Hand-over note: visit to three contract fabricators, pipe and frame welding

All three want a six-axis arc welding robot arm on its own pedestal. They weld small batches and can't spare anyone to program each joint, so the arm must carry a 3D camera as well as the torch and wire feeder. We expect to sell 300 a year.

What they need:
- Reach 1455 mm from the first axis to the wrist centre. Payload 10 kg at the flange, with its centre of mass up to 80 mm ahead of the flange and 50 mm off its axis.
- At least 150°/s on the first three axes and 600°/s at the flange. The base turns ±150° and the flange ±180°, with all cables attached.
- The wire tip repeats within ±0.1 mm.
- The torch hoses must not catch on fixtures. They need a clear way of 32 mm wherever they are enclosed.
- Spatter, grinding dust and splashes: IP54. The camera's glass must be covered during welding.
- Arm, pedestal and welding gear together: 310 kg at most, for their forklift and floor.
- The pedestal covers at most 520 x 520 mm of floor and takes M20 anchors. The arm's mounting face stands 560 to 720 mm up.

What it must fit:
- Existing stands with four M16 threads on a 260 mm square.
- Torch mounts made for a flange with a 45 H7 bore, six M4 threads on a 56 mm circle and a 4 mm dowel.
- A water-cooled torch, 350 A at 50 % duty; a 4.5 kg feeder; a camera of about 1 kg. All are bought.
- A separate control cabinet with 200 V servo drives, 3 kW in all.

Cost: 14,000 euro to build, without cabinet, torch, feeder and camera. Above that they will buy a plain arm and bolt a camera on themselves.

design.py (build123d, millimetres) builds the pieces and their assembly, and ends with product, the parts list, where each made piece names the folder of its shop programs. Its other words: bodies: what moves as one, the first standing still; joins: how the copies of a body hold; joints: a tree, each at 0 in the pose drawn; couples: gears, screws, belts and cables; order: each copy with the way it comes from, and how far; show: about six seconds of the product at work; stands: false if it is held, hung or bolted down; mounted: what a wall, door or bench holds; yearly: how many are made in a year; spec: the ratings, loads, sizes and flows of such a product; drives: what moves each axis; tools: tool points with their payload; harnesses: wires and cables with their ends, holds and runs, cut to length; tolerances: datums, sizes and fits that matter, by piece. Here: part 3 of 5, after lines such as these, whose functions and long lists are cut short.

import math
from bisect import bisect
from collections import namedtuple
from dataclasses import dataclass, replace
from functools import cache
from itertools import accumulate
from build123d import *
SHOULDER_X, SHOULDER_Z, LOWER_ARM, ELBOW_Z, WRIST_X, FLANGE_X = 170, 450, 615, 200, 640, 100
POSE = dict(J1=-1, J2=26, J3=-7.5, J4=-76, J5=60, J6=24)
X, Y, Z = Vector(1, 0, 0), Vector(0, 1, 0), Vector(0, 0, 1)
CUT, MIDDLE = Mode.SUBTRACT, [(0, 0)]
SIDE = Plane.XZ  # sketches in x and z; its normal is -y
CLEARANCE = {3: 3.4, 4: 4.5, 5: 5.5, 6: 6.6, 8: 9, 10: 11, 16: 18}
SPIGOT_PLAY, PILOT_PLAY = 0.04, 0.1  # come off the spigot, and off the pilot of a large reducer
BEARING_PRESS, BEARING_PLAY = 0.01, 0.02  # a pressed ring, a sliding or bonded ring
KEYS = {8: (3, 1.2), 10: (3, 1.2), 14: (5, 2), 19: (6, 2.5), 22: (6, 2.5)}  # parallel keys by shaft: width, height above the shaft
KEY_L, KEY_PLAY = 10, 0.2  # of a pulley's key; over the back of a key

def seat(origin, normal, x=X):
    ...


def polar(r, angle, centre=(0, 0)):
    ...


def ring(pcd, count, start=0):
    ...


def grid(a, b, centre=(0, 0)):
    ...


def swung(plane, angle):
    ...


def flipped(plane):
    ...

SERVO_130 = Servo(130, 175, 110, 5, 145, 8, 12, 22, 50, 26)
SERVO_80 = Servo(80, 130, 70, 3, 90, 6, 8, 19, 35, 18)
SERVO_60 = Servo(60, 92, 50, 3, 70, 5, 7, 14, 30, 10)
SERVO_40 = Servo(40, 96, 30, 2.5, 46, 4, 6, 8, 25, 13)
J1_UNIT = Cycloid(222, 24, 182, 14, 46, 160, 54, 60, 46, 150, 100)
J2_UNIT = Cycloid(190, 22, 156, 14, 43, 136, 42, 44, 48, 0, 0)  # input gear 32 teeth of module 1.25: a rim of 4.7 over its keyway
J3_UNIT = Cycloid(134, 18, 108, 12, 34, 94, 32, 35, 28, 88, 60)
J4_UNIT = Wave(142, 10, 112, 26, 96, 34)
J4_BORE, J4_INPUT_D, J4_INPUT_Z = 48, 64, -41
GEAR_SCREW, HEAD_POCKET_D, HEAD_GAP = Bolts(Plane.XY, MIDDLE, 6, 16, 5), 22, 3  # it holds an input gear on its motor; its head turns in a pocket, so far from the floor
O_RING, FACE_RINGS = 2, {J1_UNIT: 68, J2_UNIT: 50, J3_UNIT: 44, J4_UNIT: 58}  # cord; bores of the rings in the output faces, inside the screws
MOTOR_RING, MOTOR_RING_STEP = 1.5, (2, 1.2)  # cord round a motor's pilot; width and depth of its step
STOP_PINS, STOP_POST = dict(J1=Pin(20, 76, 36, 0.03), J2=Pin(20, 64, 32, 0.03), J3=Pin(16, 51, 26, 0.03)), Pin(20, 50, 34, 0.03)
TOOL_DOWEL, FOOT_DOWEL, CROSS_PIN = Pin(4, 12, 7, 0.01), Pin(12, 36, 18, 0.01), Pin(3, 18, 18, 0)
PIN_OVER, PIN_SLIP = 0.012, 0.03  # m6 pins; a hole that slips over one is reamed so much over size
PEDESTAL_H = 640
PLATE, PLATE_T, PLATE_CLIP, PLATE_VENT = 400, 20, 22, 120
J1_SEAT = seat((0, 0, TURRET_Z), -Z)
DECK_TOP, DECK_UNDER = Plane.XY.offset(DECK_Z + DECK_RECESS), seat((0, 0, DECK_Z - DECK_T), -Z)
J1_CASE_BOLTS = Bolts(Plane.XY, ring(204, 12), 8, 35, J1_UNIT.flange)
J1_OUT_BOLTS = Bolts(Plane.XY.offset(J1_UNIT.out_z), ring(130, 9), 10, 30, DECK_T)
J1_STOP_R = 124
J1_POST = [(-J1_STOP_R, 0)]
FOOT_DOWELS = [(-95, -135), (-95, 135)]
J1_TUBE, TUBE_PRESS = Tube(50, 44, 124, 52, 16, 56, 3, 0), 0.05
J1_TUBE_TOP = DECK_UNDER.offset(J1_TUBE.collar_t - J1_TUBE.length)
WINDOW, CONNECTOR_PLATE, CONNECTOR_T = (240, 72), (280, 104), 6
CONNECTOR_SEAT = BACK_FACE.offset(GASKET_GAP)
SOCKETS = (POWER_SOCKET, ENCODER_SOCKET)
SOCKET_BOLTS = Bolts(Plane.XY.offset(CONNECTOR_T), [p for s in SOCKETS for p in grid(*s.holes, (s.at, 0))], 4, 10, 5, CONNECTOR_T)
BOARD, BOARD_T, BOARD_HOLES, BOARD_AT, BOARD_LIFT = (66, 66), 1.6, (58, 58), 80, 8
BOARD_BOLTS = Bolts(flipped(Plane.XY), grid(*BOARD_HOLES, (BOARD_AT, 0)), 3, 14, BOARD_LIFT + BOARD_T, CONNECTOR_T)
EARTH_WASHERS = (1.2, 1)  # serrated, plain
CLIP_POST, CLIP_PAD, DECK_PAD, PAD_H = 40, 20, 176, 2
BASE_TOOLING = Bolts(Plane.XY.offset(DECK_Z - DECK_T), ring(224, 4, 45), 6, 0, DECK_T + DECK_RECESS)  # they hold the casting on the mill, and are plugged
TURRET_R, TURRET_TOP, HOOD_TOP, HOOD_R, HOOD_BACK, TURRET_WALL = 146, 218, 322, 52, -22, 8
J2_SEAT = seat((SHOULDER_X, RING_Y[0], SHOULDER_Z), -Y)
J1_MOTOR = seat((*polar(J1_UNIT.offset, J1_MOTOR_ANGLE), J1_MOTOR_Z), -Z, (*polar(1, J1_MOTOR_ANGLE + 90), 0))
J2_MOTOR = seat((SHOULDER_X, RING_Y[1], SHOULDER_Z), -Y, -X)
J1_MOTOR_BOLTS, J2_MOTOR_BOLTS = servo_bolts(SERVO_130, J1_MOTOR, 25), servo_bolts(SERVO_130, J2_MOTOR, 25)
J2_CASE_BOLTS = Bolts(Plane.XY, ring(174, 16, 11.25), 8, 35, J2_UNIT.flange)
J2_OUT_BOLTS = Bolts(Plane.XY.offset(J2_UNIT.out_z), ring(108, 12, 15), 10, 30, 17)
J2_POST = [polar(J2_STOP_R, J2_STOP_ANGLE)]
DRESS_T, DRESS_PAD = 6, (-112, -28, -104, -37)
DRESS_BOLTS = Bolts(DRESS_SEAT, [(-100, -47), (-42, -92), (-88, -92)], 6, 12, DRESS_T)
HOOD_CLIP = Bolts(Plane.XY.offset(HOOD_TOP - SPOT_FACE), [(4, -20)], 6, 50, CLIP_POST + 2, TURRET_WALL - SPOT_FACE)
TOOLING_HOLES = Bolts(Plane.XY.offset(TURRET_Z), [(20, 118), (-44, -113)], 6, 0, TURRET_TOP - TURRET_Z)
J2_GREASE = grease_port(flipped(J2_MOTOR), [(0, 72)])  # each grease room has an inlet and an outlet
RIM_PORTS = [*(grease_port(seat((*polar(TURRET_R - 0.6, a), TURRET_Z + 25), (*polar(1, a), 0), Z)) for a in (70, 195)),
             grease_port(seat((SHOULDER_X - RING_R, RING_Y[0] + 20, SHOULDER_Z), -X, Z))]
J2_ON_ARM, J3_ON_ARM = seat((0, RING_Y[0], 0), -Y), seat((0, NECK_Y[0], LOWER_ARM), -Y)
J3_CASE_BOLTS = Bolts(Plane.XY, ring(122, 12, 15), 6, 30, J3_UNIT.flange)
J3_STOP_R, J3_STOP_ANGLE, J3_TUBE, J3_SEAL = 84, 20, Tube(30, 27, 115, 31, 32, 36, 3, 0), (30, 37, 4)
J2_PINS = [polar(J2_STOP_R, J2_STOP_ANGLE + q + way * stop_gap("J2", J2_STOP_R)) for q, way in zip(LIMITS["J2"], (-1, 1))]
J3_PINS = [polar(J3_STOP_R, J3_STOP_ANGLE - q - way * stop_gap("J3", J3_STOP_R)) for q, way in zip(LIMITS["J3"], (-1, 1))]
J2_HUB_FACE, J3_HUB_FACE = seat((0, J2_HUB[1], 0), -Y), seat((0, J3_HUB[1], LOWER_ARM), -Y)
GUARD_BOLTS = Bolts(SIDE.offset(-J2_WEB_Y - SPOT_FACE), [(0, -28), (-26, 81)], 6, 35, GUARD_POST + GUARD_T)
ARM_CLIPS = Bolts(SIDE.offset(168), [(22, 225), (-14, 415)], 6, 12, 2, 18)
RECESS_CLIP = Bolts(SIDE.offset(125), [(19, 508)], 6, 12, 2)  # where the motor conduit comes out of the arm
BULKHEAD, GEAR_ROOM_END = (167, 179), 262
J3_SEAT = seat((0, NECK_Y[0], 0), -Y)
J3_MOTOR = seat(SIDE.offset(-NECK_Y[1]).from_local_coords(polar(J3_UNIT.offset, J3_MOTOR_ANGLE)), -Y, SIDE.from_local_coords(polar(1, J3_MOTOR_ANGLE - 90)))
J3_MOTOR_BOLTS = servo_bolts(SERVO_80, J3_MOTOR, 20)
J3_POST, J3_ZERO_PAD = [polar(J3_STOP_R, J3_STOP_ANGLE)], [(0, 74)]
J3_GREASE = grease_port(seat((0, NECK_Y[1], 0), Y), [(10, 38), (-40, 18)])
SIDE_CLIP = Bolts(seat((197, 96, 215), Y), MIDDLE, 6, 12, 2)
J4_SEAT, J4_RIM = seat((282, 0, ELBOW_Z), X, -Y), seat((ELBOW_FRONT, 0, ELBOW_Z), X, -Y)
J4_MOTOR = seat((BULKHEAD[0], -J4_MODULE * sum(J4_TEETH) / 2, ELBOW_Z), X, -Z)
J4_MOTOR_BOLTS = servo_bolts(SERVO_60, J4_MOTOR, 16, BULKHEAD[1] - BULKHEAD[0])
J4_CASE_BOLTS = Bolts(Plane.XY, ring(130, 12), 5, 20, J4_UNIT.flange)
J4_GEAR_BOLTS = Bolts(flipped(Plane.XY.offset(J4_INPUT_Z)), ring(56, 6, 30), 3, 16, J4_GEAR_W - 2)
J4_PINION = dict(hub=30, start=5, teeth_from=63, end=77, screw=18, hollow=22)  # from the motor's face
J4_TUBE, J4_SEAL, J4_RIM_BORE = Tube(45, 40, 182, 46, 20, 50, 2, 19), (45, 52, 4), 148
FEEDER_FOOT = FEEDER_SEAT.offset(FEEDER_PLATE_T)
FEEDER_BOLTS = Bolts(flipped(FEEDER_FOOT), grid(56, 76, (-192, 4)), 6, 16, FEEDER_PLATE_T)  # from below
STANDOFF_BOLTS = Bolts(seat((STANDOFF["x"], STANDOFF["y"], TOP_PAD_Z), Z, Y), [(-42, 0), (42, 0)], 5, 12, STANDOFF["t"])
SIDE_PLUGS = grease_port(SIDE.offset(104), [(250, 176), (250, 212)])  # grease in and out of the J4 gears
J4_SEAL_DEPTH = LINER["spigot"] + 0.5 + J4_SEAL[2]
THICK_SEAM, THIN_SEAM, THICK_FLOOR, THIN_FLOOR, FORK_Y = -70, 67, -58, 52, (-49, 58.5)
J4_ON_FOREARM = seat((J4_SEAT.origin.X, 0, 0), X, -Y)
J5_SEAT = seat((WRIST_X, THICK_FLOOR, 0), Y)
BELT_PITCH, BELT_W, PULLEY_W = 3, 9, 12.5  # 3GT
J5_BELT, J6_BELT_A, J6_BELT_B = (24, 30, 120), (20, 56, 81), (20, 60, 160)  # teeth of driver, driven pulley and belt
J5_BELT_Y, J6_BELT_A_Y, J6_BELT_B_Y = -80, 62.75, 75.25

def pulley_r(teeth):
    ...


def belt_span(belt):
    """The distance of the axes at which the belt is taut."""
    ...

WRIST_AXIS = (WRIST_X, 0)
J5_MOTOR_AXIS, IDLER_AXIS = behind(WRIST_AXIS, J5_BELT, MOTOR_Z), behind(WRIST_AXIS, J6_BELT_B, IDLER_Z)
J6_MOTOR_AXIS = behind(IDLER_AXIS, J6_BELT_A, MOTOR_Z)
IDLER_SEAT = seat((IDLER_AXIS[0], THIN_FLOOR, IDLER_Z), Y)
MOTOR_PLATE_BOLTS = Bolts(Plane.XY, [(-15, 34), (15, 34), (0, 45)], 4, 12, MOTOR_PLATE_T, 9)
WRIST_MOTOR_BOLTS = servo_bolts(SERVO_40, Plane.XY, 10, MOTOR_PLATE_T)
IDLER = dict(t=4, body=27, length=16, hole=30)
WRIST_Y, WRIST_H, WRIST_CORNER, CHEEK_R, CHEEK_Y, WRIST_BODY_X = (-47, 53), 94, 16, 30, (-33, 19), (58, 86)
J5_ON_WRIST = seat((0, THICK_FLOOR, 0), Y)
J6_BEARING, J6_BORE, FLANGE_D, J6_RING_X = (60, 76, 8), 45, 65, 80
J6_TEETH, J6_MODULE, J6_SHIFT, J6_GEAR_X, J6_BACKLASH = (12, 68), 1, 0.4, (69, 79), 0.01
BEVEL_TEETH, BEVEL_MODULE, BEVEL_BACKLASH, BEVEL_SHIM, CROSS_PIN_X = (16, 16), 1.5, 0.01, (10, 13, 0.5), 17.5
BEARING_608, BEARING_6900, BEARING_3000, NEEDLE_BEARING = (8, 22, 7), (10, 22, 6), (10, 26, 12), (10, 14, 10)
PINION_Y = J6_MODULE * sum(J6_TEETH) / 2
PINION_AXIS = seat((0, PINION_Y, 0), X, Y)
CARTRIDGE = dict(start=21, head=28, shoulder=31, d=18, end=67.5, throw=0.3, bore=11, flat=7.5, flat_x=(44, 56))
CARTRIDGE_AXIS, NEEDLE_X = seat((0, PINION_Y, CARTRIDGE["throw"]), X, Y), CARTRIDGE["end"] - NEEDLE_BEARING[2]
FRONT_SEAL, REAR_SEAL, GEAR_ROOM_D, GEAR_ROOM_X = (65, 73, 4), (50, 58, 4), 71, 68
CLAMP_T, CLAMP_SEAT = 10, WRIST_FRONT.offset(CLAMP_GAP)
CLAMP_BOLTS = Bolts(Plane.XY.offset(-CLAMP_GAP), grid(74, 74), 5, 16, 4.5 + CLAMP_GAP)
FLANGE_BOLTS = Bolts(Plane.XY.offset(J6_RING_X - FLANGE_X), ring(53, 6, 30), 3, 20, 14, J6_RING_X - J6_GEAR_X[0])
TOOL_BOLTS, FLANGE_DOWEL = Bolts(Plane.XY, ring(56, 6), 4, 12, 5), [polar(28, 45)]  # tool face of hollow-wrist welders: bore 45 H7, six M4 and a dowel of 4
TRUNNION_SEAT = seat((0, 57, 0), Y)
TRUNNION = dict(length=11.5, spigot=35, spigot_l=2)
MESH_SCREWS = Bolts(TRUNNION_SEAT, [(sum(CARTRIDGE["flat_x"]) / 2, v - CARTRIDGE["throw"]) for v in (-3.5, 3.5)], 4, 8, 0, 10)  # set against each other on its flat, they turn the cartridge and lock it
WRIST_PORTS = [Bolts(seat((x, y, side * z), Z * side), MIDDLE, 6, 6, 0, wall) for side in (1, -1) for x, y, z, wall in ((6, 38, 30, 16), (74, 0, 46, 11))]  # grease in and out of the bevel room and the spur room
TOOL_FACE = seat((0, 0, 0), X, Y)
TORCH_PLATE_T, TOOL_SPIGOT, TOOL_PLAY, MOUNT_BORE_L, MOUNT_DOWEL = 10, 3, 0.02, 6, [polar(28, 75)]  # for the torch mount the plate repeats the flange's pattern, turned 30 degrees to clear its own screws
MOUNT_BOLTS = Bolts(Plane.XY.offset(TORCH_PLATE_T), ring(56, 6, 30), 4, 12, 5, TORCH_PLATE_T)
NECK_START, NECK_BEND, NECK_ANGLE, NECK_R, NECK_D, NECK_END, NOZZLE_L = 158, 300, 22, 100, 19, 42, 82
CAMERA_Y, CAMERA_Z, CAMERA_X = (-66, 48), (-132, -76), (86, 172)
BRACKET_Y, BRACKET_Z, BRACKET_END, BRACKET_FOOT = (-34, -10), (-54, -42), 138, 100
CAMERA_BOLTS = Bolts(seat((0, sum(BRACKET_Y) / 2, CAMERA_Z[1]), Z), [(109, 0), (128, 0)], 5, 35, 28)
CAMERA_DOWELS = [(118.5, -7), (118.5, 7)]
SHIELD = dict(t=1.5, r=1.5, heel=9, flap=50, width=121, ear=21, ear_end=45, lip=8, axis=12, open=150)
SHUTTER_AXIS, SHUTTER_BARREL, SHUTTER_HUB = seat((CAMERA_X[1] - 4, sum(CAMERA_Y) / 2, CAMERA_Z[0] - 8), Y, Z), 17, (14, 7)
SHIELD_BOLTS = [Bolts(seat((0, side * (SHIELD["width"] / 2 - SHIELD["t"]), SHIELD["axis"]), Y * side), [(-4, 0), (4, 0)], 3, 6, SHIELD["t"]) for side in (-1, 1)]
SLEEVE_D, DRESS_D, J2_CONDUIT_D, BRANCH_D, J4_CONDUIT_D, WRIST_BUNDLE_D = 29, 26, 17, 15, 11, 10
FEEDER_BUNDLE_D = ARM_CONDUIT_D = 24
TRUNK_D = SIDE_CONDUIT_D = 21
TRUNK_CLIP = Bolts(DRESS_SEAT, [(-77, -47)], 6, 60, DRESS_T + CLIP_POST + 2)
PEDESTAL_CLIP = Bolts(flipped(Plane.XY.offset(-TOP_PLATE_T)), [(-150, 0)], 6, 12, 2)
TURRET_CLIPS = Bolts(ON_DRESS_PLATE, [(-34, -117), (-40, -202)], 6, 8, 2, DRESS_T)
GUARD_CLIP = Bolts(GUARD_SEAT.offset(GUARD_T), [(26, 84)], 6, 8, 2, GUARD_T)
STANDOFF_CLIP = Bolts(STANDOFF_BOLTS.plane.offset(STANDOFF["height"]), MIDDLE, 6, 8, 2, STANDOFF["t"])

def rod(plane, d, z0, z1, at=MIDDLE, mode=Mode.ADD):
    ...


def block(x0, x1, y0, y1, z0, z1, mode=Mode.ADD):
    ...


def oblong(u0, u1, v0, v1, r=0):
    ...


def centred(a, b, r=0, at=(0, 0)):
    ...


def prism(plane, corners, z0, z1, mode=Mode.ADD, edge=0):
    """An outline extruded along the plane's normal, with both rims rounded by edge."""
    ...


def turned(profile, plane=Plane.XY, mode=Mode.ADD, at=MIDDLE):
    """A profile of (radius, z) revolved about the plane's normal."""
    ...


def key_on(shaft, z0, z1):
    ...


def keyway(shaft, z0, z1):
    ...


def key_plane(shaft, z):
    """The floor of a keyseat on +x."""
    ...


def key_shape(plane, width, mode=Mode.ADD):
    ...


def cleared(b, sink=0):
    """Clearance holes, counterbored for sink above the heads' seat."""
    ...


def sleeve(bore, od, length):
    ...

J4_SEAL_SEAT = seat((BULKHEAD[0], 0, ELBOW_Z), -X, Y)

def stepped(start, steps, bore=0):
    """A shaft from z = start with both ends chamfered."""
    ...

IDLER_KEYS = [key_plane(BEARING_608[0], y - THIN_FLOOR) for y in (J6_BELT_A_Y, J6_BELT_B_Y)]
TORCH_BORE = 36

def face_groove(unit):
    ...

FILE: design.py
def wave_output(unit, bolts, bore=0):
    with BuildPart() as output:
        stepped(1, [(unit.out_d + 5, 6), (unit.out_d - SPIGOT_PLAY, unit.out_z)], bore)
        if bore:
            face_groove(unit)
        rod(bolts.plane, bolts.m, -bolts.thread, 0, bolts.points, CUT)
    return output.part


J4_SHAFT, J5_CAM = J4_BORE + 6, (38, -9, -3)


def j4_wave_generator():
    with BuildPart() as shaft:
        stepped(J4_INPUT_Z, [(J4_INPUT_D - SPIGOT_PLAY, -J4_UNIT.body - 0.3), (J4_SHAFT, J4_UNIT.out_z - 4)], J4_BORE)
        rod(J4_GEAR_BOLTS.plane, J4_GEAR_BOLTS.m, -J4_GEAR_BOLTS.thread, 0, J4_GEAR_BOLTS.points, CUT)
    return shaft.part


def j5_wave_generator():
    with BuildPart() as shaft:
        stepped(J5_BELT_Y - PULLEY_W / 2 - THICK_FLOOR, [(8, J5_CAM[1]), (J5_CAM[0], J5_CAM[2]), (8, 0.5)])
        key_on(8, J5_BELT_Y - THICK_FLOOR - KEY_L / 2, J5_BELT_Y - THICK_FLOOR + KEY_L / 2)
    return shaft.part


@cache
def bearing_ring(size, which):
    bore, od, width = size
    split = bore + 0.33 * (od - bore)
    return sleeve(split + 0.1, od, width) if which == "outer" else sleeve(bore, split, width)


@cache
def lip_seal(bore, od, width):  # at its fitted size; free, the lip is 1 tighter and the case 0.25 larger
    with BuildPart() as seal:
        turned([(bore / 2, 0), (od / 2, 0), (od / 2, width), (od / 2 - 1.2, width), (od / 2 - 1.2, 1.2), (bore / 2 + 1, 1.2), (bore / 2 + 1, width - 1), (bore / 2, width - 1)])
    return seal.part


BELT_LAND, BELT_BACK, BELT_TOOTH = 0.38, 0.8, [(-0.85, 0), (-0.45, 1.1), (0.45, 1.1), (0.85, 0)]


@cache
def pulley(teeth, bore, phase=0):
    """Keyed on +x; the set screw on +y only keeps it in its place along the shaft."""
    r, half = pulley_r(teeth) - BELT_LAND, PULLEY_W / 2
    grooves = [polar(r - 1.15 * depth, phase + 360 * k / teeth + math.degrees(1.15 * u / r)) for k in range(teeth) for u, depth in BELT_TOOTH]
    with BuildPart() as wheel:
        prism(Plane.XY, grooves, -half, half)
        for way in (-1, 1):
            rod(Plane.XY, 2 * round(r + 2), way * half, way * (half - 1.2))
        Hole(bore / 2)
        keyway(bore, -half, half)
        rod(Plane.ZX, 3, 0, r + 1, mode=CUT)
    return wheel.part


def belt_wrap(belt):
    """Pitch radii, span, slant of the runs and their length."""
    r1, r2, span = pulley_r(belt[0]), pulley_r(belt[1]), belt_span(belt)
    slant = math.asin((r1 - r2) / span)
    return r1, r2, span, slant, span * math.cos(slant)


def timing_belt(belt):
    r1, r2, span, a, run = belt_wrap(belt)

    def point(s, h):
        if s < run:
            return (r1 + h) * math.sin(a) + s * math.cos(a), (r1 + h) * math.cos(a) - s * math.sin(a)
        if (s := s - run) < r2 * (math.pi - 2 * a):
            return polar(r2 + h, math.degrees(math.pi / 2 - a - s / r2), (span, 0))
        if (s := s - r2 * (math.pi - 2 * a)) < run:
            return span + (r2 + h) * math.sin(a) - s * math.cos(a), -(r2 + h) * math.cos(a) - s * math.sin(a)
        return polar(r1 + h, math.degrees(a - math.pi / 2 - (s - run) / r1))

    inside = [point((k + 0.5) * BELT_PITCH + u, -BELT_LAND - depth) for k in range(belt[2]) for u, depth in BELT_TOOTH]
    edge = 90 - math.degrees(a)
    with BuildPart() as loop:
        with BuildSketch():
            with BuildLine():
                first = ThreePointArc(*[polar(r1 + BELT_BACK, t) for t in (edge, 180, -edge)])
                second = ThreePointArc(*[polar(r2 + BELT_BACK, t, (span, 0)) for t in (-edge, 0, edge)])
                Line(first @ 1, second @ 0)
                Line(second @ 1, first @ 0)
            make_face()
        extrude(amount=BELT_W / 2, both=True)
        prism(Plane.XY, inside, -BELT_W, BELT_W, CUT)
    return loop.part


def bevel_gear(teeth, mate, hub, bore=0):
    """Straight involute teeth toward an apex at the origin, one on +x; hub is the profile behind them."""
    m, cone, toe, alpha = BEVEL_MODULE, math.atan2(teeth, mate), 0.66, math.radians(20)
    pitch = teeth * m / 2 / math.cos(cone)  # on the back cone

    def heel(h, y=0):
        return Vector(teeth * m / 2 + h * math.cos(cone), y, mate * m / 2 - h * math.sin(cone))

    def flank(h, side):
        a = math.acos(min(pitch * math.cos(alpha) / (pitch + h), 1))
        half = (m * math.pi / 2 - BEVEL_BACKLASH) / (2 * pitch) + math.tan(alpha) - alpha - math.tan(a) + a
        return heel(h).rotate(Axis.Z, side * math.degrees(half) / math.cos(cone))

    heights = [h * m for h in (-1.4, -0.68, -0.55, -0.3, 0, 0.3, 0.6, 0.9)]
    section = [flank(h, 1) for h in heights] + [flank(h, -1) for h in heights[::-1]]
    section = [p * (heel(0).dot(heel(0)) / p.dot(heel(0))) for p in section]
    tooth, root = Solid.make_loft([Wire.make_polygon([p * k for p in section]) for k in (1, toe)], True), heel(-1.25 * m)
    with BuildPart() as gear:
        turned([(bore / 2, root.Z * toe), (root.X * toe, root.Z * toe), (root.X, root.Z), (root.X, root.Z + 1), (hub[0][0], root.Z + 1), *hub, (bore / 2, hub[-1][1])])
        with PolarLocations(0, teeth):
            add(tooth)
        if bore:
            rod(Plane.YZ, CROSS_PIN.d, -12, 12, [(0, CROSS_PIN_X)], CUT)
        else:
            key_shape(BEVEL_KEY, KEYS[BEARING_3000[0]][0], CUT)
    return gear.part

BEVEL_KEY = key_plane(BEARING_3000[0], J6_BELT_B_Y - PINION_Y)
BEVEL_BEARING_SEAT = TRUNNION_SEAT.offset(-TRUNNION["spigot_l"])


def bevel_wheel():
    return bevel_gear(*BEVEL_TEETH[::-1], [(CROSS_PIN.length / 2, CARTRIDGE["start"] - BEVEL_SHIM[2])], BEARING_6900[0])


def bevel_pinion():
    shoulder, r = BEVEL_BEARING_SEAT.origin.Y - BEVEL_SHIM[2] - PINION_Y, (BEARING_3000[0] - BEARING_PLAY) / 2
    return bevel_gear(*BEVEL_TEETH, [(7, shoulder), (r, shoulder), (r, J6_BELT_B_Y + PULLEY_W / 2 - PINION_Y)])


def clip_eye(d):
    return (d / 2 + 10, d / 2 + 2.5)


@cache
def cable_clip(d):
    with BuildPart() as clip:
        prism(Plane.XY, [(-7, -7, 6), (7, -7, 6), (7, clip_eye(d)[0] + 3), (-7, clip_eye(d)[0] + 3)], 0, 2)
        rod(Plane.YZ, d + 4, -7, 7, [clip_eye(d)])
        rod(Plane.YZ, d, -8, 8, [clip_eye(d)], CUT)
        Hole(CLEARANCE[6] / 2)
    return clip.part


def grommet(hole, length, bore=0, head=3):
    """Rubber, with two barbed ribs that grip the hole."""
    r = hole / 2
    ribs = [p for z in (-length, 2.5 - length) for p in ((r - 0.2, z), (r + 0.3, z + 2), (r - 0.2, z + 2))]
    with BuildPart() as bush:
        turned([(bore / 2, -length), *ribs, (r, 5 - length), (r, 0), (r + head, 0), (r + head, head, 1), (bore / 2, head)])
    return bush.part


def edge_bush(tube, blind=False):
    return grommet(tube.bore, 8, 0 if blind else tube.bore - 3, (tube.od - tube.bore) / 2 - 0.25)


def dust_cap():
    """An edge bush with a conical lip, in which the sleeved trunk turns."""
    r, lip = J1_TUBE.bore / 2, TRUNK_D / 2 + 1.5
    with BuildPart() as cap:
        add(edge_bush(J1_TUBE))
        turned([(r - 1, 2), (r + 2, 2), (lip, 7), (lip, 5.5)])
    return cap.part


def bulkhead_socket(size):
    (w, h), (cut_w, cut_h) = size.flange, size.cut
    with BuildPart() as socket:
        prism(Plane.XY, centred(w, h, 4), 0, SOCKET_BOLTS.grip)
        prism(Plane.XY, centred(w - 1, h - 20, 4), 0, 29)
        prism(Plane.XY, centred(cut_w - 1, cut_h - 2, 2), -12, 0)
        prism(Plane.XY, centred(cut_w, cut_h, 2), 16, 29, CUT)
        rod(Plane.YZ, 6, -25, 25, [(0, 11)])  # pegs of the locking lever
        rod(Plane.XY, CLEARANCE[4], 0, SOCKET_BOLTS.grip, grid(*size.holes), CUT)
    return socket.part


FEEDER_INLET, FEEDER_OUTLET, FEEDER_BLOCK_Z = -280, -40, 152
FEEDER_STUD, FEEDER_GAS, FEEDER_SOCKET = (-76, -58, 146), (-100, -49, 162), (-100, -73, 170)  # plug and hoses pass outside the feed rolls
FEEDER_WATER = [(-100, -76, 196), (-100, -58, 196)]
STUD_SEAT, STUD_M, STUD_L = seat(FEEDER_STUD, -Z, -X), 10, 20
LUG = dict(t=4, palm=22, barrel=16, axis=8.5, neck=14, end=42)
STUD_WASHERS, STUD_NUT = {"Weld stud washer": (10.5, 20, 2), "Weld stud lock washer": (10.2, 18.1, 2.2)}, (16, 8.4)


def wire_feeder():
    foot, axis = FEEDER_FOOT, seat((0, 0, ELBOW_Z), X, Y)
    with BuildPart() as feeder:
        prism(foot, centred(72, 92, 6, (-192, -4)), 0, FEEDER_BOLTS.thread + 2)
        block(-222, -162, -24, 16, foot.origin.Z + 1, 170)
        prism(SIDE, oblong(-226, -96, 160, 240, 10), -22, 30, edge=3)  # four-roll drive plate
        rod(SIDE, 34, 0, 38, grid(48, 36, (-160, ELBOW_Z)))
        rod(SIDE, 14, 0, 44, grid(48, 36, (-160, ELBOW_Z)))
        turned([(0, -58), (52, -58, 10), (52, -4, 10), (0, -4)], SIDE, at=[(-118, 204)])  # gearbox
        turned([(0, -128), (36, -128, 8), (36, -50), (0, -50)], SIDE, at=[(-132, 200)])  # motor
        turned([(0, 230), (4, 230), (4, 250), (10, 250, 2), (11, 290, 4), (0, 290)], at=[(-176, -20)])  # pressure knob
        turned([(0, FEEDER_INLET), (6, FEEDER_INLET), (6, -264), (10, -264), (10, -240), (7, -240), (7, -100), (20, -100), (20, -70), (17, -70), (17, FEEDER_OUTLET), (0, FEEDER_OUTLET)], axis)
        block(-92, -60, -86, -8, FEEDER_BLOCK_Z, 206)  # connection block with the gas valve
        rod(STUD_SEAT, STUD_M, 0, STUD_L)
        rod(Plane.XY, 24, FEEDER_STUD[2], FEEDER_BLOCK_Z, [FEEDER_STUD[:2]])
        for x, *place in (FEEDER_GAS, *FEEDER_WATER):
            rod(Plane.YZ, 13, x, -90, [place])
        rod(Plane.YZ, 17, FEEDER_SOCKET[0], -90, [FEEDER_SOCKET[1:]])
        rod(FEEDER_BOLTS.plane, FEEDER_BOLTS.m, -FEEDER_BOLTS.thread, 0, FEEDER_BOLTS.points, CUT)
    return feeder.part


def welding_lug():
    """As crimped: its barrel is full of strands."""
    axis = seat((0, 0, LUG["axis"]), X, Y)
    with BuildPart() as lug:
        prism(Plane.XY, oblong(-LUG["palm"] / 2, LUG["neck"] + 4, -LUG["palm"] / 2, LUG["palm"] / 2, 8), 0, LUG["t"])
        rod(axis, LUG["barrel"], LUG["neck"], LUG["end"])
        rod(Plane.XY, STUD_M + 0.5, 0, LUG["t"], mode=CUT)
    return lug.part


def stud_nut():
    flats, height = STUD_NUT
    with BuildPart() as nut:
        prism(Plane.XY, ring(flats / math.cos(math.pi / 6), 6), 0, height)
        turned([(STUD_M / 2, 0), (flats / 2, 0), (flats / 2 + 2, 1), (flats / 2 + 2, height - 1), (flats / 2, height), (STUD_M / 2, height)], mode=Mode.INTERSECT)
    return nut.part


def terminal_boot():
    """It shuts stud, nut, lug and the bare end of the welding cable in, and grips the stud's collar."""
    with BuildPart() as boot:
        prism(Plane.XY, [(-62, -13, 4), (18, -18, 16), (18, 18, 16), (-62, 13, 4)], -23, 6, edge=3)
        prism(Plane.XY, [(-64, -10.5), (16, -16, 14), (16, 16, 14), (-64, 10.5)], -21, 2, CUT)
        rod(Plane.XY, 22.2, 0, 6, mode=CUT)
    return boot.part


JACKET_ROWS = [(338, 0, 24.4), (352, 0, 24.4), (376, -5, 27.5), (420, -8, 31), (480, -8, 31), (540, -6, 29), (585, -2, 28)]  # x, height of its middle, radius


def cable_jacket():
    with BuildPart() as jacket:
        for wall, mode in ((0, Mode.ADD), (2, CUT)):
            add(Solid.make_loft([Wire.make_circle(r - wall, seat((x, 0, z), X, Z)) for x, z, r in JACKET_ROWS], True), mode=mode)
        prism(SIDE, [(x, z - r + 1) for x, z, r in JACKET_ROWS[1:]] + [(x, z - r - 1) for x, z, r in JACKET_ROWS[:0:-1]], -3, 3)  # zip
        prism(SIDE, [(490, 30), (568, -8, 8), (536, -42), (600, -42), (600, 60), (490, 60)], -60, 60, CUT)  # open where the cable swings out
    return jacket.part


def shock_sensor():
    z = TORCH_PLATE_T
    with BuildPart() as mount:
        turned([(0, z), (41, z), (41, z + MOUNT_BOLTS.grip), (28, z + MOUNT_BOLTS.grip), (28, 28), (30, 28, 1), (30, 44), (28.5, 44), (28.5, 47), (30, 47), (29.5, 84, 8), (27, 96), (29, 98), (29, 108, 3), (0, 108)])
        rod(Plane.XY, 36, 96, 108, mode=CUT)
        stepped(z - TOOL_SPIGOT, [(J6_BORE - TOOL_PLAY, z + 1)], TORCH_BORE - 4)
        rod(Plane.XY, 5, z, 108, mode=CUT)
        rod(Plane.XY, TOOL_DOWEL.d + PIN_SLIP, z, z + MOUNT_BOLTS.grip + 1, MOUNT_DOWEL, CUT)
        cleared(MOUNT_BOLTS, 100)  # flutes for the screws and their key, open to the front
    return mount.part


def torch_body():
    with BuildPart() as holder:
        stepped(96, [(36, 108), (50, 136), (30, 150)], 5)
        rod(Plane.XY, NECK_D, 120, 150, mode=CUT)
        rod(Plane.XY, 6, 112, 132, ring(53, 8), CUT)
    return holder.part


def union_nut():
    with BuildPart() as nut:
        turned([(15, 136), (23, 136), (23, NECK_START, 5), (NECK_D / 2, NECK_START), (NECK_D / 2, 152), (15, 152)])
    return nut.part


NECK_TIP = Plane(Pos(0, 0, NECK_BEND) * Rot(NECK_ANGLE, 0, 0) * Pos(0, 0, NECK_END))


def torch_neck():
    with BuildPart() as neck:
        with BuildLine() as path:
            FilletPolyline((0, 0, 120), (0, 0, NECK_BEND), NECK_TIP.origin, radius=NECK_R)
        with BuildSketch(Plane.XY.offset(120)):
            Circle(NECK_D / 2)
            Circle(2.5, mode=CUT)
        sweep(path=path.line)
        turned(oblong(4, 14, 150, 152))  # collar under the union nut
        turned([(4, NECK_START + 0.5), (12.5, NECK_START + 0.5), (12.5, NECK_START + 14, 2), (4, NECK_START + 20)])  # the sleeve that keeps it captive
        turned(oblong(2.5, 8, 0, 14), NECK_TIP)  # thread for the nozzle
        rod(NECK_TIP, 10, 4, 14, mode=CUT)
    return neck.part


def gas_diffuser():
    with BuildPart() as diffuser:
        stepped(5, [(10, 14), (13, 52)], 4)
        rod(Plane.XY, 6, 43, 52, mode=CUT)
        rod(Plane.YZ, 2.5, -8, 8, [(0, 32)], CUT)
    return diffuser.part


def contact_tip():
    with BuildPart() as tip:
        turned([(0.6, 44), (3, 44), (3, 52), (4, 52), (4, 72), (2.5, NOZZLE_L - 1), (0.6, NOZZLE_L - 1)])
    return tip.part


def gas_nozzle():
    with BuildPart() as nozzle:
        turned([(8, 0), (12, 0, 1), (12, 42), (12.5, 43), (12.5, 48), (9, NOZZLE_L), (7.5, NOZZLE_L), (10, 48), (10, 14), (8, 14)])
    return nozzle.part


CAMERA_SOCKET = (124, -48, -62)
CAMERA_PANES = [(-45, 26), (-9, 30), (27, 26)]  # y of the middle, width
CAMERA_FACE = seat((CAMERA_X[1], 0, CAMERA_Z[0] + 20), X, Y)
CAMERA_SLOPE, CAMERA_SLOT = seat((CAMERA_X[1] - 16, 0, CAMERA_Z[1] - 9), (18, 0, 32), Y), (112, 146, 24, 28)
CAMERA_SCREWS = [(CAMERA_SLOPE, [(-52, 0), (34, 0)]), (Plane.XY.offset(CAMERA_Z[1]), [(130, 6), (130, 34), (96, 34), (96, -52)])]
SHUTTER_HALF = SHIELD["width"] / 2 - SHIELD["t"] - SHUTTER_HUB[1]


def camera():
    (x0, x1), (z0, z1) = CAMERA_X, CAMERA_Z
    with BuildPart() as case:
        prism(SIDE, [(x0, z0, 4), (x1, z0, 3), (x1, z0 + 38, 3), (BRACKET_END + 2, z1, 6), (x0, z1, 4)], -CAMERA_Y[1], -CAMERA_Y[0], edge=2)
        for y, w in CAMERA_PANES:
            prism(CAMERA_FACE, centred(w, 22, 2, (y, 0)), -3, 0, CUT)
        for k in range(6):  # cooling ribs
            block(x0 + 10 + 10 * k, x0 + 14 + 10 * k, CAMERA_Y[0] + 8, CAMERA_Y[1] - 8, z0, z0 + 3, CUT)
        prism(Plane.YZ, centred(22, 32, 3, (CAMERA_SOCKET[1], CAMERA_SOCKET[2] - 5)), CAMERA_SOCKET[0] + 4, BRACKET_END)  # connector housing
        rod(Plane.YZ, 16, CAMERA_SOCKET[0], CAMERA_SOCKET[0] + 9, [CAMERA_SOCKET[1:]])
        rod(CAMERA_BOLTS.plane, CAMERA_BOLTS.m, -CAMERA_BOLTS.thread, 0, CAMERA_BOLTS.points, CUT)
        with BuildSketch(CAMERA_BOLTS.plane):  # a hole and a slot for the dowels
            with Locations(CAMERA_DOWELS[0]):
                Circle((TOOL_DOWEL.d + PIN_SLIP) / 2)
            with Locations(CAMERA_DOWELS[1]):
                SlotCenterToCenter(1, TOOL_DOWEL.d + PIN_SLIP, rotation=90)
        extrude(amount=-6, mode=CUT)
        rod(SHUTTER_AXIS, SHUTTER_BARREL, 0.2 - SHUTTER_HALF, SHUTTER_HALF - 0.2)  # the hinge, with the shutter's gear motor inside
        prism(SHUTTER_AXIS, oblong(0, 10, -7, 2), 0.2 - SHUTTER_HALF, SHUTTER_HALF - 0.2)
        rod(SHUTTER_AXIS, 5.1, -SHUTTER_HALF, SHUTTER_HALF, mode=CUT)
        for y in (-28, 10):  # ribs between the panes
            prism(CAMERA_FACE, centred(3, 26, 1, (y, 0)), -1, 2)
        for y in (CAMERA_Y[0] + 5, CAMERA_Y[1] - 5):  # seams of the end covers
            prism(SIDE, [(x0 - 1, z1 - 0.6), (BRACKET_END + 1, z1 - 0.8), (x1 + 1, z0 + 36.6), (x1 + 1, z1 + 0.1), (x0 - 1, z1 + 0.1)], -y - 0.4, 0.4 - y, CUT)
        for k in range(3):  # grooves in both end covers, along the slope
            for y in CAMERA_Y:
                prism(CAMERA_SLOPE, centred(2, 30, at=(y, 0)), -5.5 - 3 * k, -4.3 - 3 * k, CUT)
        prism(Plane.XY.offset(z1), oblong(*CAMERA_SLOT, 1.9), -1.5, 1, CUT)
        for plane, points in CAMERA_SCREWS:  # sunk screw heads
            turned(oblong(2.75, 3.4, -2, 1), plane, CUT, points)
            rod(plane, 2.5, -2, 1, points, CUT)
    return case.part


def shutter_shaft():
    """In the frame of the shield."""
    axis, (d, length) = SIDE.shift_origin((0, 0, SHIELD["axis"])), SHUTTER_HUB
    with BuildPart() as shaft:
        rod(axis, 5, -SHUTTER_HALF, SHUTTER_HALF)
        for bolts in SHIELD_BOLTS:
            rod(bolts.plane, d, -length, 0)
            rod(bolts.plane, bolts.m, -bolts.thread, 0, bolts.points, CUT)
    return shaft.part


@cache
def camera_pane(width):
    with BuildPart() as pane:
        prism(Plane.XY, centred(width - 0.2, 21.8, 2), -3, -1)
    return pane.part


ON_BASE = Pos(0, 0, PEDESTAL_H) * Rot(0, 0, -90)
ON_TURRET = ON_BASE * Rot(0, 0, POSE["J1"])
ON_ARM = ON_TURRET * Pos(SHOULDER_X, 0, SHOULDER_Z) * Rot(0, POSE["J2"], 0)
ON_ELBOW = ON_ARM * Pos(0, 0, LOWER_ARM) * Rot(0, POSE["J3"], 0)
ON_FOREARM = ON_ELBOW * Pos(0, 0, ELBOW_Z) * Rot(POSE["J4"], 0, 0)
ON_WRIST = ON_FOREARM * Pos(WRIST_X, 0, 0) * Rot(0, POSE["J5"], 0)
ON_TOOL = ON_WRIST * Pos(FLANGE_X, 0, 0) * Rot(POSE["J6"], 0, 0)
FRAMES = {"base": ON_BASE, "turret": ON_TURRET, "lower arm": ON_ARM, "elbow": ON_ELBOW, "forearm": ON_FOREARM, "wrist": ON_WRIST, "tool": ON_TOOL}

# ================================================================ copies, and the order in which they go together
PLACES, BODIES, JOINS, PIECES = {}, {name: [] for name in FRAMES}, [], {}


def placed(where):
    return where.location if isinstance(where, Plane) else where


def point(link, *p):
    return list((FRAMES[link] * Pos(*p)).position)


def way(link, *d):
    return list((FRAMES[link] * Pos(Vector(*d).normalized())).position - FRAMES[link].position)


def copy(piece, link, where=Location(), body=None):
    """A new copy, placed in a link's frame; it moves with that link or with the body named."""
    PLACES.setdefault(piece, []).append(FRAMES[link] * placed(where))
    name = f"{piece}-{len(PLACES[piece])}"
    BODIES.setdefault(body or link, []).append(name)
    return name


def step(names, link=None, side=None, travel=60):
    return {"put": [names] if isinstance(names, str) else names} | ({"from": way(link, side), "travel": travel} if link else {})


def fit(piece, link, plane=Plane.XY, side=None, travel=60, body=None, join=None):
    """The step that brings a new copy in along its plane's normal, or from the side named."""
    name = copy(piece, link, plane, body)
    if join:
        JOINS.append([name, *join])
    return step(name, link, side or plane.z_dir, travel)


def spots(bolts, height=0):
    return [Plane(bolts.plane.location * Pos(u, v, height)) for u, v in bolts.points]


def screws(bolts, link, body=None):
    piece = f"Cap screw M{bolts.m}x{bolts.length}" + " with thread lock" * bool(bolts.grip <= bolts.m or bolts.through or body)  # short, through a wall, or spinning
    PIECES[piece] = {"bought": f"ISO4762 M{bolts.m}x{bolts.length}", "finish": "blackened steel" if bolts.m > 10 else "zinc steel"}
    return step([copy(piece, link, at, body) for at in spots(bolts, bolts.grip)], link, bolts.plane.z_dir, bolts.length + 1)


def under(piece, bolts, link, height=0):
    return step([copy(piece, link, at) for at in spots(bolts, height)], link, bolts.plane.z_dir, 20)


def let_down(piece, bolts, link, height):
    """Each copy comes in from its side, under what overhangs it, and is then let down into place."""
    return [{"put": [copy(piece, link, at)], "path": [list(Vector(way(link, Z)) * (bolts.length + 1)), list(Vector(way(link, 0, at.origin.Y, 0)) * 250)]} for at in spots(bolts, height)]


def group(name, steps, link=None, side=None, travel=100):
    return [{"group": name, "steps": steps}, step("@" + name, link, side, travel)]


def stretched_on(piece, link, plane):
    return {"put": [copy(piece, link, plane)], "in_place": "opened"}  # the jacket and its clip open; an O-ring or a boot is stretched over its seat


def laid_in(bore, cord, link, plane, side=None):
    piece = f"O-ring {bore} x {cord}"
    PIECES[piece] = {"bought": f"ORING {bore}x{cord}", "material": "rubber NBR"}
    return fit(piece, link, plane, side, 20)


def face_ring(unit, link, plane):
    return laid_in(FACE_RINGS[unit], O_RING, link, plane.offset(unit.out_z - 0.4 * O_RING))


def motor_ring(servo, link, plane):
    return laid_in(servo.pilot, MOTOR_RING, link, plane.offset(MOTOR_RING_STEP[1] / 2), -plane.z_dir)


CLIPS = {}


def clip(name, d, bolts, link, angle, index=0, post=0):
    at = swung(spots(bolts, post)[index], angle)  # it is loosened again to close round its bundle
    done = fit(f"Cable clip {d}", link, at, travel=20)
    CLIPS[name] = {"by": done["put"][0], "at": point(link, at.from_local_coords((0, *clip_eye(d)))), "along": way(link, at.x_dir)}
    return done


def bearing(piece, link, plane, shaft, housing, side=None):
    """Both rings in one step; shaft and housing are (copy, body, join). glue is retaining compound; a ring without a join is a sliding fit."""
    rings = [copy(f"{piece} {which} ring", link, plane, on[1]) for which, on in (("inner", shaft), ("outer", housing))]
    JOINS.extend([name, on[0], on[2]] for name, on in zip(rings, (shaft, housing)) if on[2])
    return step(rings, link, side or plane.z_dir, 70)


def lock(m, length, link, plane, r, body):
    """A set screw along the plane's x, with its tip at radius r."""
    return fit(f"Set screw M{m}x{length} with thread lock", link, seat(plane.from_local_coords((r + length, 0, 0)), plane.x_dir, plane.z_dir), travel=30, body=body)


def cycloid(joint, unit, plane, link, carrier_link, carrier_plane, bolts):
    parts = [copy(f"{joint} reducer case", link, plane), copy(f"{joint} reducer carrier", carrier_link, carrier_plane)]
    if unit.offset:
        parts.append(copy(f"{joint} reducer centre gear", link, plane, f"{joint} centre gear"))
    return [*group(f"{joint} reducer", [step(parts), stretched_on(f"{joint} O-ring", link, plane.offset(-6))], link, plane.z_dir), screws(bolts.on(plane), link), face_ring(unit, carrier_link, carrier_plane)]


def motor(joint, servo, link, plane, rotor=None):
    MOTORS[joint] = [copy(f"Servo motor {servo.frame} case", link, plane), copy(f"Servo motor {servo.frame} rotor", link, rotor or plane, f"{joint} rotor")]
    return step(MOTORS[joint])


def geared_motor(joint, servo, link, plane, bolts):
    rotor = f"{joint} rotor"
    on_bench = [motor(joint, servo, link, plane), fit(f"{joint} reducer input gear", link, plane, body=rotor), screws(GEAR_SCREW.on(plane.offset(servo.shaft_l)), link, rotor)]
    return [motor_ring(servo, link, plane), *group(f"{joint} motor", on_bench, link, -plane.z_dir), screws(bolts, link)]


def belt_planes(belt, first, second, y):
    """Where a belt and its two pulleys lie, tooth in groove."""
    plane = seat((first[0], y, first[1]), Y * math.copysign(1, y), (second[0] - first[0], 0, second[1] - first[1]))
    r1, r2, span, slant, run = belt_wrap(belt)
    turns = [90 + math.degrees(s - slant) for s in (BELT_PITCH / 2 / r1, ((run - BELT_PITCH / 2) % BELT_PITCH) / r2)]
    return plane, swung(plane, turns[0]), swung(Plane(plane.location * Pos(span, 0, 0)), turns[1])


def keyed_to(plane, teeth, shaft):
    """A pulley's place with its keyway on the shaft's key, and the angle from there to its first groove."""
    at = seat(plane.origin, plane.z_dir, shaft.x_dir)
    return at, math.degrees(math.atan2(plane.x_dir.dot(at.y_dir), plane.x_dir.dot(at.x_dir))) % (360 / teeth)


def key_in(link, shaft, keyseat, body):
    return fit("Parallel key", link, Plane(shaft.location * keyseat.location), travel=5, body=body)


def pulley_on(teeth, plane, body, shaft=8):
    return [fit(f"Pulley {teeth} teeth", "forearm", plane, body=body, travel=30), lock(3, 3, "forearm", swung(plane, 90), shaft / 2, body)]


def belt_motor(joint, plane, teeth, wheel):
    rotor = seat(plane.origin, plane.z_dir, wheel.x_dir)
    on_bench = [motor(joint, SERVO_40, "forearm", plane, rotor), fit("Motor plate", "forearm", plane), screws(WRIST_MOTOR_BOLTS.on(plane), "forearm"), *pulley_on(teeth, wheel, f"{joint} rotor")]
    return [*group(f"{joint} motor", on_bench, "forearm", plane.z_dir, 130), screws(MOTOR_PLATE_BOLTS.on(plane), "forearm")]


def cable_way(joint, tube, link, plane, side, travel, housing, bushes=2, bush="edge bush"):
    """A guide tube, pressed in up to its collar, and the bushes or plugs in its mouths."""
    name, mouths = f"{joint} guide tube", (plane.offset(tube.length), flipped(plane))
    return [fit(name, link, plane, side, travel, join=(housing, "press")), *[fit(f"{joint} {bush}", link, mouth, travel=12, join=(f"{name}-1", "press")) for mouth in mouths[:bushes]]]


def split_grommet(piece, link, plane, host):
    """It closes round the harness once the plugs have passed its hole, and is pushed home."""
    return fit(piece, link, plane, travel=16, join=(host, "press"))


def earth_stud(bolt):
    return [under("Earth lock washer", bolt, "base"), under("Earth washer", bolt, "base", EARTH_WASHERS[0]), under("Earth stud", bolt, "base", bolt.grip)]


def pins(piece, pin, link, face, points, host):
    """Pressed to their depth into a face."""
    names = [copy(piece, link, Plane(face.location * Pos(u, v, -pin.depth))) for u, v in points]
    JOINS.extend([name, host, "press"] for name in names)
    return step(names, link, face.z_dir, pin.length + 5)


def hard_stop(link, face, at, host):
    post = pins("Stop post", STOP_POST, link, face, at, host)
    return [post, fit("Stop buffer", link, Plane(face.location * Pos(*at[0])), join=(post["put"][0], "press"))]


def plugs(piece, link, face, points, host):
    return [fit(piece, link, Plane(face.location * Pos(u, v)), travel=20, join=(host, "press")) for u, v in points]


MOTORS = {}
J5_BELT_AT, J5_DRIVER, J5_DRIVEN = belt_planes(J5_BELT, J5_MOTOR_AXIS, WRIST_AXIS, J5_BELT_Y)
J6_BELT_A_AT, J6_DRIVER_A, J6_DRIVEN_A = belt_planes(J6_BELT_A, J6_MOTOR_AXIS, IDLER_AXIS, J6_BELT_A_Y)
J6_BELT_B_AT, J6_DRIVER_B, J6_DRIVEN_B = belt_planes(J6_BELT_B, IDLER_AXIS, WRIST_AXIS, J6_BELT_B_Y)
J4_ROTOR = seat(J4_MOTOR.origin, X, -Y)
PINION_TURN = (180 - POSE["J6"] * J6_TEETH[1]) % 360 / J6_TEETH[0]
J6_PINION = swung(PINION_AXIS, PINION_TURN)
BEVEL_PINION = swung(seat(PINION_AXIS.origin, Y), -(540 + PINION_TURN * BEVEL_TEETH[1]) / BEVEL_TEETH[0])
J6_DRIVEN_A, PHASE_A = keyed_to(J6_DRIVEN_A, J6_BELT_A[1], J6_DRIVER_B)
J6_DRIVEN_B, PHASE_B = keyed_to(J6_DRIVEN_B, J6_BELT_B[1], swung(BEVEL_PINION, POSE["J5"]))
IDLER_SHAFT, J5_INPUT = seat(IDLER_SEAT.origin, Y, J6_DRIVER_B.x_dir), seat(J5_SEAT.origin, Y, J5_DRIVEN.x_dir)
BOARD_SEAT = Plane(BOARD_BOLTS.on(CONNECTOR_SEAT).plane.location * Pos(BOARD_AT, 0, BOARD_LIFT))
SOCKET_SEATS = [Plane(CONNECTOR_SEAT.location * Pos(s.at, 0, CONNECTOR_T)) for s in SOCKETS]

PEDESTAL_STEPS = [
    step(copy("Pedestal floor plate", "base", Pos(0, 0, -PEDESTAL_H))),
    fit("Pedestal column", "base", Plane.XY.offset(PLATE_T - PEDESTAL_H), join=("Pedestal floor plate-1", "weld")),  # MAG fillet welds all round
    fit("Pedestal top plate", "base", join=("Pedestal column-1", "weld")), pins("Foot dowel", FOOT_DOWEL, "base", Plane.XY, FOOT_DOWELS, "Pedestal top plate-1"),
    clip("pedestal", DRESS_D, PEDESTAL_CLIP, "base", 90), screws(PEDESTAL_CLIP, "base")]
TURRET_STEPS = [
    step(copy("Turret", "turret")),
    fit("J1 tube seal", "turret", flipped(Plane.XY.offset(TURRET_TOP)), join=("Turret-1", "press")),  # its lip looks down, to the grease
    pins("J1 stop pin", STOP_PINS["J1"], "turret", J1_SEAT, [(J1_STOP_R, 0)], "Turret-1"),
    *plugs("Blind plug", "turret", Plane.XY.offset(TURRET_TOP), TOOLING_HOLES.points, "Turret-1"),
    *cycloid("J1", J1_UNIT, J1_SEAT, "turret", "base", J1_SEAT, J1_CASE_BOLTS)]
FOOT_STEPS = [
    step(copy("Base", "base")),
    *cable_way("J1", J1_TUBE, "base", J1_TUBE_TOP, -Z, 240, "Base-1", 1),
    *hard_stop("base", DECK_TOP, J1_POST, "Base-1"), *plugs("Blind plug", "base", DECK_TOP.offset(-PAD_H), BASE_TOOLING.points, "Base-1"),
    *group("turret", TURRET_STEPS, "base", Z, 130), screws(J1_OUT_BOLTS.on(J1_SEAT), "base")]
ARM_STEPS = [
    step(copy("Lower arm", "lower arm")),
    *[pins(f"{joint} stop pin", STOP_PINS[joint], "lower arm", flipped(face), [(u, -v) for u, v in at], "Lower arm-1") for joint, face, at in (("J2", J2_HUB_FACE, J2_PINS), ("J3", J3_HUB_FACE, J3_PINS))],
    fit("J3 tube seal", "lower arm", flipped(J3_ON_ARM.offset(J3_UNIT.out_z + J3_SEAL[2])), travel=20, join=("Lower arm-1", "press"))]
SHOULDER_STEPS = [
    *cycloid("J2", J2_UNIT, J2_SEAT, "turret", "lower arm", J2_ON_ARM, J2_CASE_BOLTS),
    *hard_stop("turret", J2_SEAT, J2_POST, "Turret-1"),
    *geared_motor("J1", SERVO_130, "turret", J1_MOTOR, J1_MOTOR_BOLTS), *geared_motor("J2", SERVO_130, "turret", J2_MOTOR, J2_MOTOR_BOLTS),
    *[under("Grease plug", port, "turret") for port in (*RIM_PORTS, J2_GREASE)],  # all plugs come out again for the grease, once their joints are closed
    fit("Dress plate", "turret"), screws(DRESS_BOLTS, "turret"),
    under("Spacer 40", TRUNK_CLIP, "turret", DRESS_T), clip("trunk", TRUNK_D, TRUNK_CLIP, "turret", 225, post=DRESS_T + CLIP_POST), screws(TRUNK_CLIP, "turret"),
    clip("sleeve", SLEEVE_D, TURRET_CLIPS, "turret", 148), clip("turret", DRESS_D, TURRET_CLIPS, "turret", 0, 1), screws(TURRET_CLIPS, "turret"),
    under("Spacer 40", HOOD_CLIP, "turret"), clip("hood", J2_CONDUIT_D, HOOD_CLIP, "turret", 45, post=CLIP_POST), screws(HOOD_CLIP, "turret"),
    *group("lower arm", ARM_STEPS, "lower arm", -Y),
    screws(J2_OUT_BOLTS.on(J2_ON_ARM), "lower arm"),
    under("Spacer 20", GUARD_BOLTS, "lower arm"), fit("Guard plate", "lower arm", side=-Y), screws(GUARD_BOLTS, "lower arm"),
    clip("guard", SLEEVE_D, GUARD_CLIP, "lower arm", 90), screws(GUARD_CLIP, "lower arm"), clip("recess", ARM_CONDUIT_D, RECESS_CLIP, "lower arm", 100), screws(RECESS_CLIP, "lower arm"),
    clip("low", DRESS_D, ARM_CLIPS, "lower arm", 90), clip("high", DRESS_D, ARM_CLIPS, "lower arm", 90, 1), screws(ARM_CLIPS, "lower arm")]
J4_UNIT_STEPS = [
    step([copy("J4 reducer housing", "elbow", J4_SEAT), copy("J4 reducer output", "forearm", J4_ON_FOREARM), copy("J4 reducer wave generator", "elbow", J4_SEAT, "J4 input")]),
    stretched_on("J4 O-ring", "elbow", J4_SEAT.offset(-6)),
    fit("J4 wheel", "elbow", J4_SEAT, -X, body="J4 input"), screws(J4_GEAR_BOLTS.on(J4_SEAT), "elbow", "J4 input")]
J4_MOTOR_STEPS = [
    motor("J4", SERVO_60, "elbow", J4_MOTOR, J4_ROTOR), fit("J4 pinion", "elbow", J4_ROTOR, body="J4 rotor"),
    lock(5, 6, "elbow", J4_ROTOR.offset(J4_PINION["screw"]), SERVO_60.shaft / 2 + KEYS[SERVO_60.shaft][1], "J4 rotor")]
ELBOW_STEPS = [
    step(copy("Elbow housing", "elbow")),
    *cable_way("J3", J3_TUBE, "elbow", J3_GREASE.plane.offset(J3_TUBE.collar_t - J3_TUBE.length), Y, 130, "Elbow housing-1", bush="tube plug"),  # this tube only keeps the grease in
    fit("J4 tube seal", "elbow", flipped(J4_SEAL_SEAT.offset(J4_SEAL[2] - J4_SEAL_DEPTH)), -X, 80, join=("Elbow housing-1", "press")),
    *cycloid("J3", J3_UNIT, J3_SEAT, "elbow", "lower arm", J3_ON_ARM, J3_CASE_BOLTS),
    *hard_stop("elbow", J3_SEAT, J3_POST, "Elbow housing-1"),
    *geared_motor("J3", SERVO_80, "elbow", J3_MOTOR, J3_MOTOR_BOLTS),
    *group("J4 reducer", J4_UNIT_STEPS, "elbow", X), screws(J4_CASE_BOLTS.on(J4_SEAT), "elbow"), face_ring(J4_UNIT, "forearm", J4_ON_FOREARM),
    motor_ring(SERVO_60, "elbow", J4_MOTOR), *group("J4 motor", J4_MOTOR_STEPS, "elbow", -X, 150), screws(J4_MOTOR_BOLTS, "elbow"),
    clip("side", SIDE_CONDUIT_D, SIDE_CLIP, "elbow", 110), screws(SIDE_CLIP, "elbow"),
    fit("Standoff", "elbow", STANDOFF_BOLTS.plane), screws(STANDOFF_BOLTS, "elbow"), clip("standoff", ARM_CONDUIT_D, STANDOFF_CLIP, "elbow", 0), screws(STANDOFF_CLIP, "elbow"),
    under("Grease plug", J3_GREASE, "elbow"), under("Grease plug", SIDE_PLUGS, "elbow")]
ON_PINION, IN_CARTRIDGE = ("J6 pinion shaft-1", "J6 pinion"), ("Eccentric cartridge-1", "wrist", "press")

PINION_STEPS = [
    step(copy("Eccentric cartridge", "wrist", CARTRIDGE_AXIS)),
    bearing("Needle bearing", "wrist", PINION_AXIS.offset(NEEDLE_X), (*ON_PINION, None), IN_CARTRIDGE),  # its inner ring is the ring of needles
    bearing("Bearing 6900", "wrist", PINION_AXIS.offset(CARTRIDGE["start"]), (*ON_PINION, "glue"), IN_CARTRIDGE, -X),
    fit("J6 pinion shaft", "wrist", J6_PINION, travel=80, body="J6 pinion"), fit("Bevel shim", "wrist", PINION_AXIS.offset(CARTRIDGE["start"] - BEVEL_SHIM[2]), -X, body="J6 pinion"),
    fit("Bevel wheel", "wrist", J6_PINION, -X, body="J6 pinion", join=("J6 pinion shaft-1", "glue")),
    fit("Cross pin", "wrist", seat(J6_PINION.from_local_coords((-CROSS_PIN.length / 2, 0, CROSS_PIN_X)), J6_PINION.x_dir), travel=30, body="J6 pinion", join=("J6 pinion shaft-1", "press"))]
FLANGE_STEPS = [
    step(copy("Tool flange", "tool", TOOL_FACE)), pins("Tool dowel", TOOL_DOWEL, "tool", TOOL_FACE, FLANGE_DOWEL, "Tool flange-1"),
    bearing("J6 crossed roller bearing", "wrist", seat((J6_RING_X, 0, 0), X, Y), ("Tool flange-1", "tool", "press"), ("Wrist housing-1", "wrist", "press"), -X),
    fit("J6 output gear", "tool", TOOL_FACE, -X), screws(FLANGE_BOLTS.on(TOOL_FACE), "tool")]
WRIST_STEPS = [step(copy("Wrist housing", "wrist")), fit("J6 rear seal", "wrist", seat((GEAR_ROOM_X - REAR_SEAL[2], 0, 0), X, Y), join=("Wrist housing-1", "press"))]
J6_STEPS = [
    fit("Cheek cap", "wrist", seat((0, CHEEK_Y[1] + 0.5, 0), Y), join=("Wrist housing-1", "press")),
    *group("J6 pinion shaft", PINION_STEPS, "wrist", -X, 120),
    under("Set screw M4x8 with thread lock", MESH_SCREWS, "wrist", PINION_Y + CARTRIDGE["flat"] + MESH_SCREWS.length - TRUNNION_SEAT.origin.Y),
    fit("Sealing cap", "wrist", CARTRIDGE_AXIS.offset(-24), -X, join=("Wrist housing-1", "press")),
    *group("tool flange", FLANGE_STEPS, "wrist", X), laid_in(J6_BEARING[1], MOTOR_RING, "wrist", CLAMP_SEAT.offset(-MOTOR_RING_STEP[1] / 2)),
    fit("Bearing clamp plate", "wrist", CLAMP_SEAT), screws(CLAMP_BOLTS.on(CLAMP_SEAT), "wrist"),
    fit("J6 front seal", "wrist", flipped(CLAMP_SEAT.offset(CLAMP_T)), X, join=("Bearing clamp plate-1", "press")), *[under("Wrist grease plug", port, "wrist") for port in WRIST_PORTS]]
TRUNNION_STEPS = [
    step(copy("Wrist trunnion", "wrist", TRUNNION_SEAT)),
    bearing("Bevel bearing", "wrist", BEVEL_BEARING_SEAT, ("Bevel pinion-1", "J6 bevel", "glue"), ("Wrist trunnion-1", "wrist", "press"), -Y),
    fit("Bevel shim", "wrist", BEVEL_BEARING_SEAT.offset(-BEVEL_SHIM[2]), -Y, body="J6 bevel"), fit("Bevel pinion", "wrist", BEVEL_PINION, -Y, body="J6 bevel"),
    fit("Bevel pinion shim", "wrist", BEVEL_BEARING_SEAT.offset(BEARING_3000[2]), body="J6 bevel"), key_in("wrist", BEVEL_PINION, BEVEL_KEY, "J6 bevel")]
ON_IDLER, IN_SEAT = ("Intermediate shaft-1", "J6 intermediate", "glue"), ("Bearing seat-1", "forearm", "press")
IDLER_STEPS = [
    step(copy("Bearing seat", "forearm", IDLER_SEAT)),
    bearing("Bearing 608", "forearm", IDLER_SEAT.offset(-IDLER["length"]), ON_IDLER, IN_SEAT, -Y),
    bearing("Bearing 608", "forearm", IDLER_SEAT.offset(IDLER["t"] - BEARING_608[2]), ON_IDLER, IN_SEAT),
    fit("Intermediate shaft", "forearm", IDLER_SHAFT, -Y, body="J6 intermediate"), fit("Intermediate shim", "forearm", IDLER_SEAT.offset(IDLER["t"]), body="J6 intermediate"),
    *[key_in("forearm", IDLER_SHAFT, keyseat, "J6 intermediate") for keyseat in IDLER_KEYS],
    *pulley_on(J6_BELT_A[1], J6_DRIVEN_A, "J6 intermediate"), *pulley_on(J6_BELT_B[0], J6_DRIVER_B, "J6 intermediate")]
J5_UNIT_STEPS = [
    step([copy("J5 reducer housing", "forearm", J5_SEAT), copy("J5 reducer output", "wrist", J5_ON_WRIST), copy("J5 reducer wave generator", "forearm", J5_INPUT, "J5 input")]),
    stretched_on("J5 O-ring", "forearm", J5_SEAT.offset(4))]
FOREARM_STEPS = [
    step(copy("Forearm", "forearm")),
    *cable_way("J4", J4_TUBE, "forearm", seat((BULKHEAD[0] - 2, 0, 0), X, Y), -X, 60, "Forearm-1")]
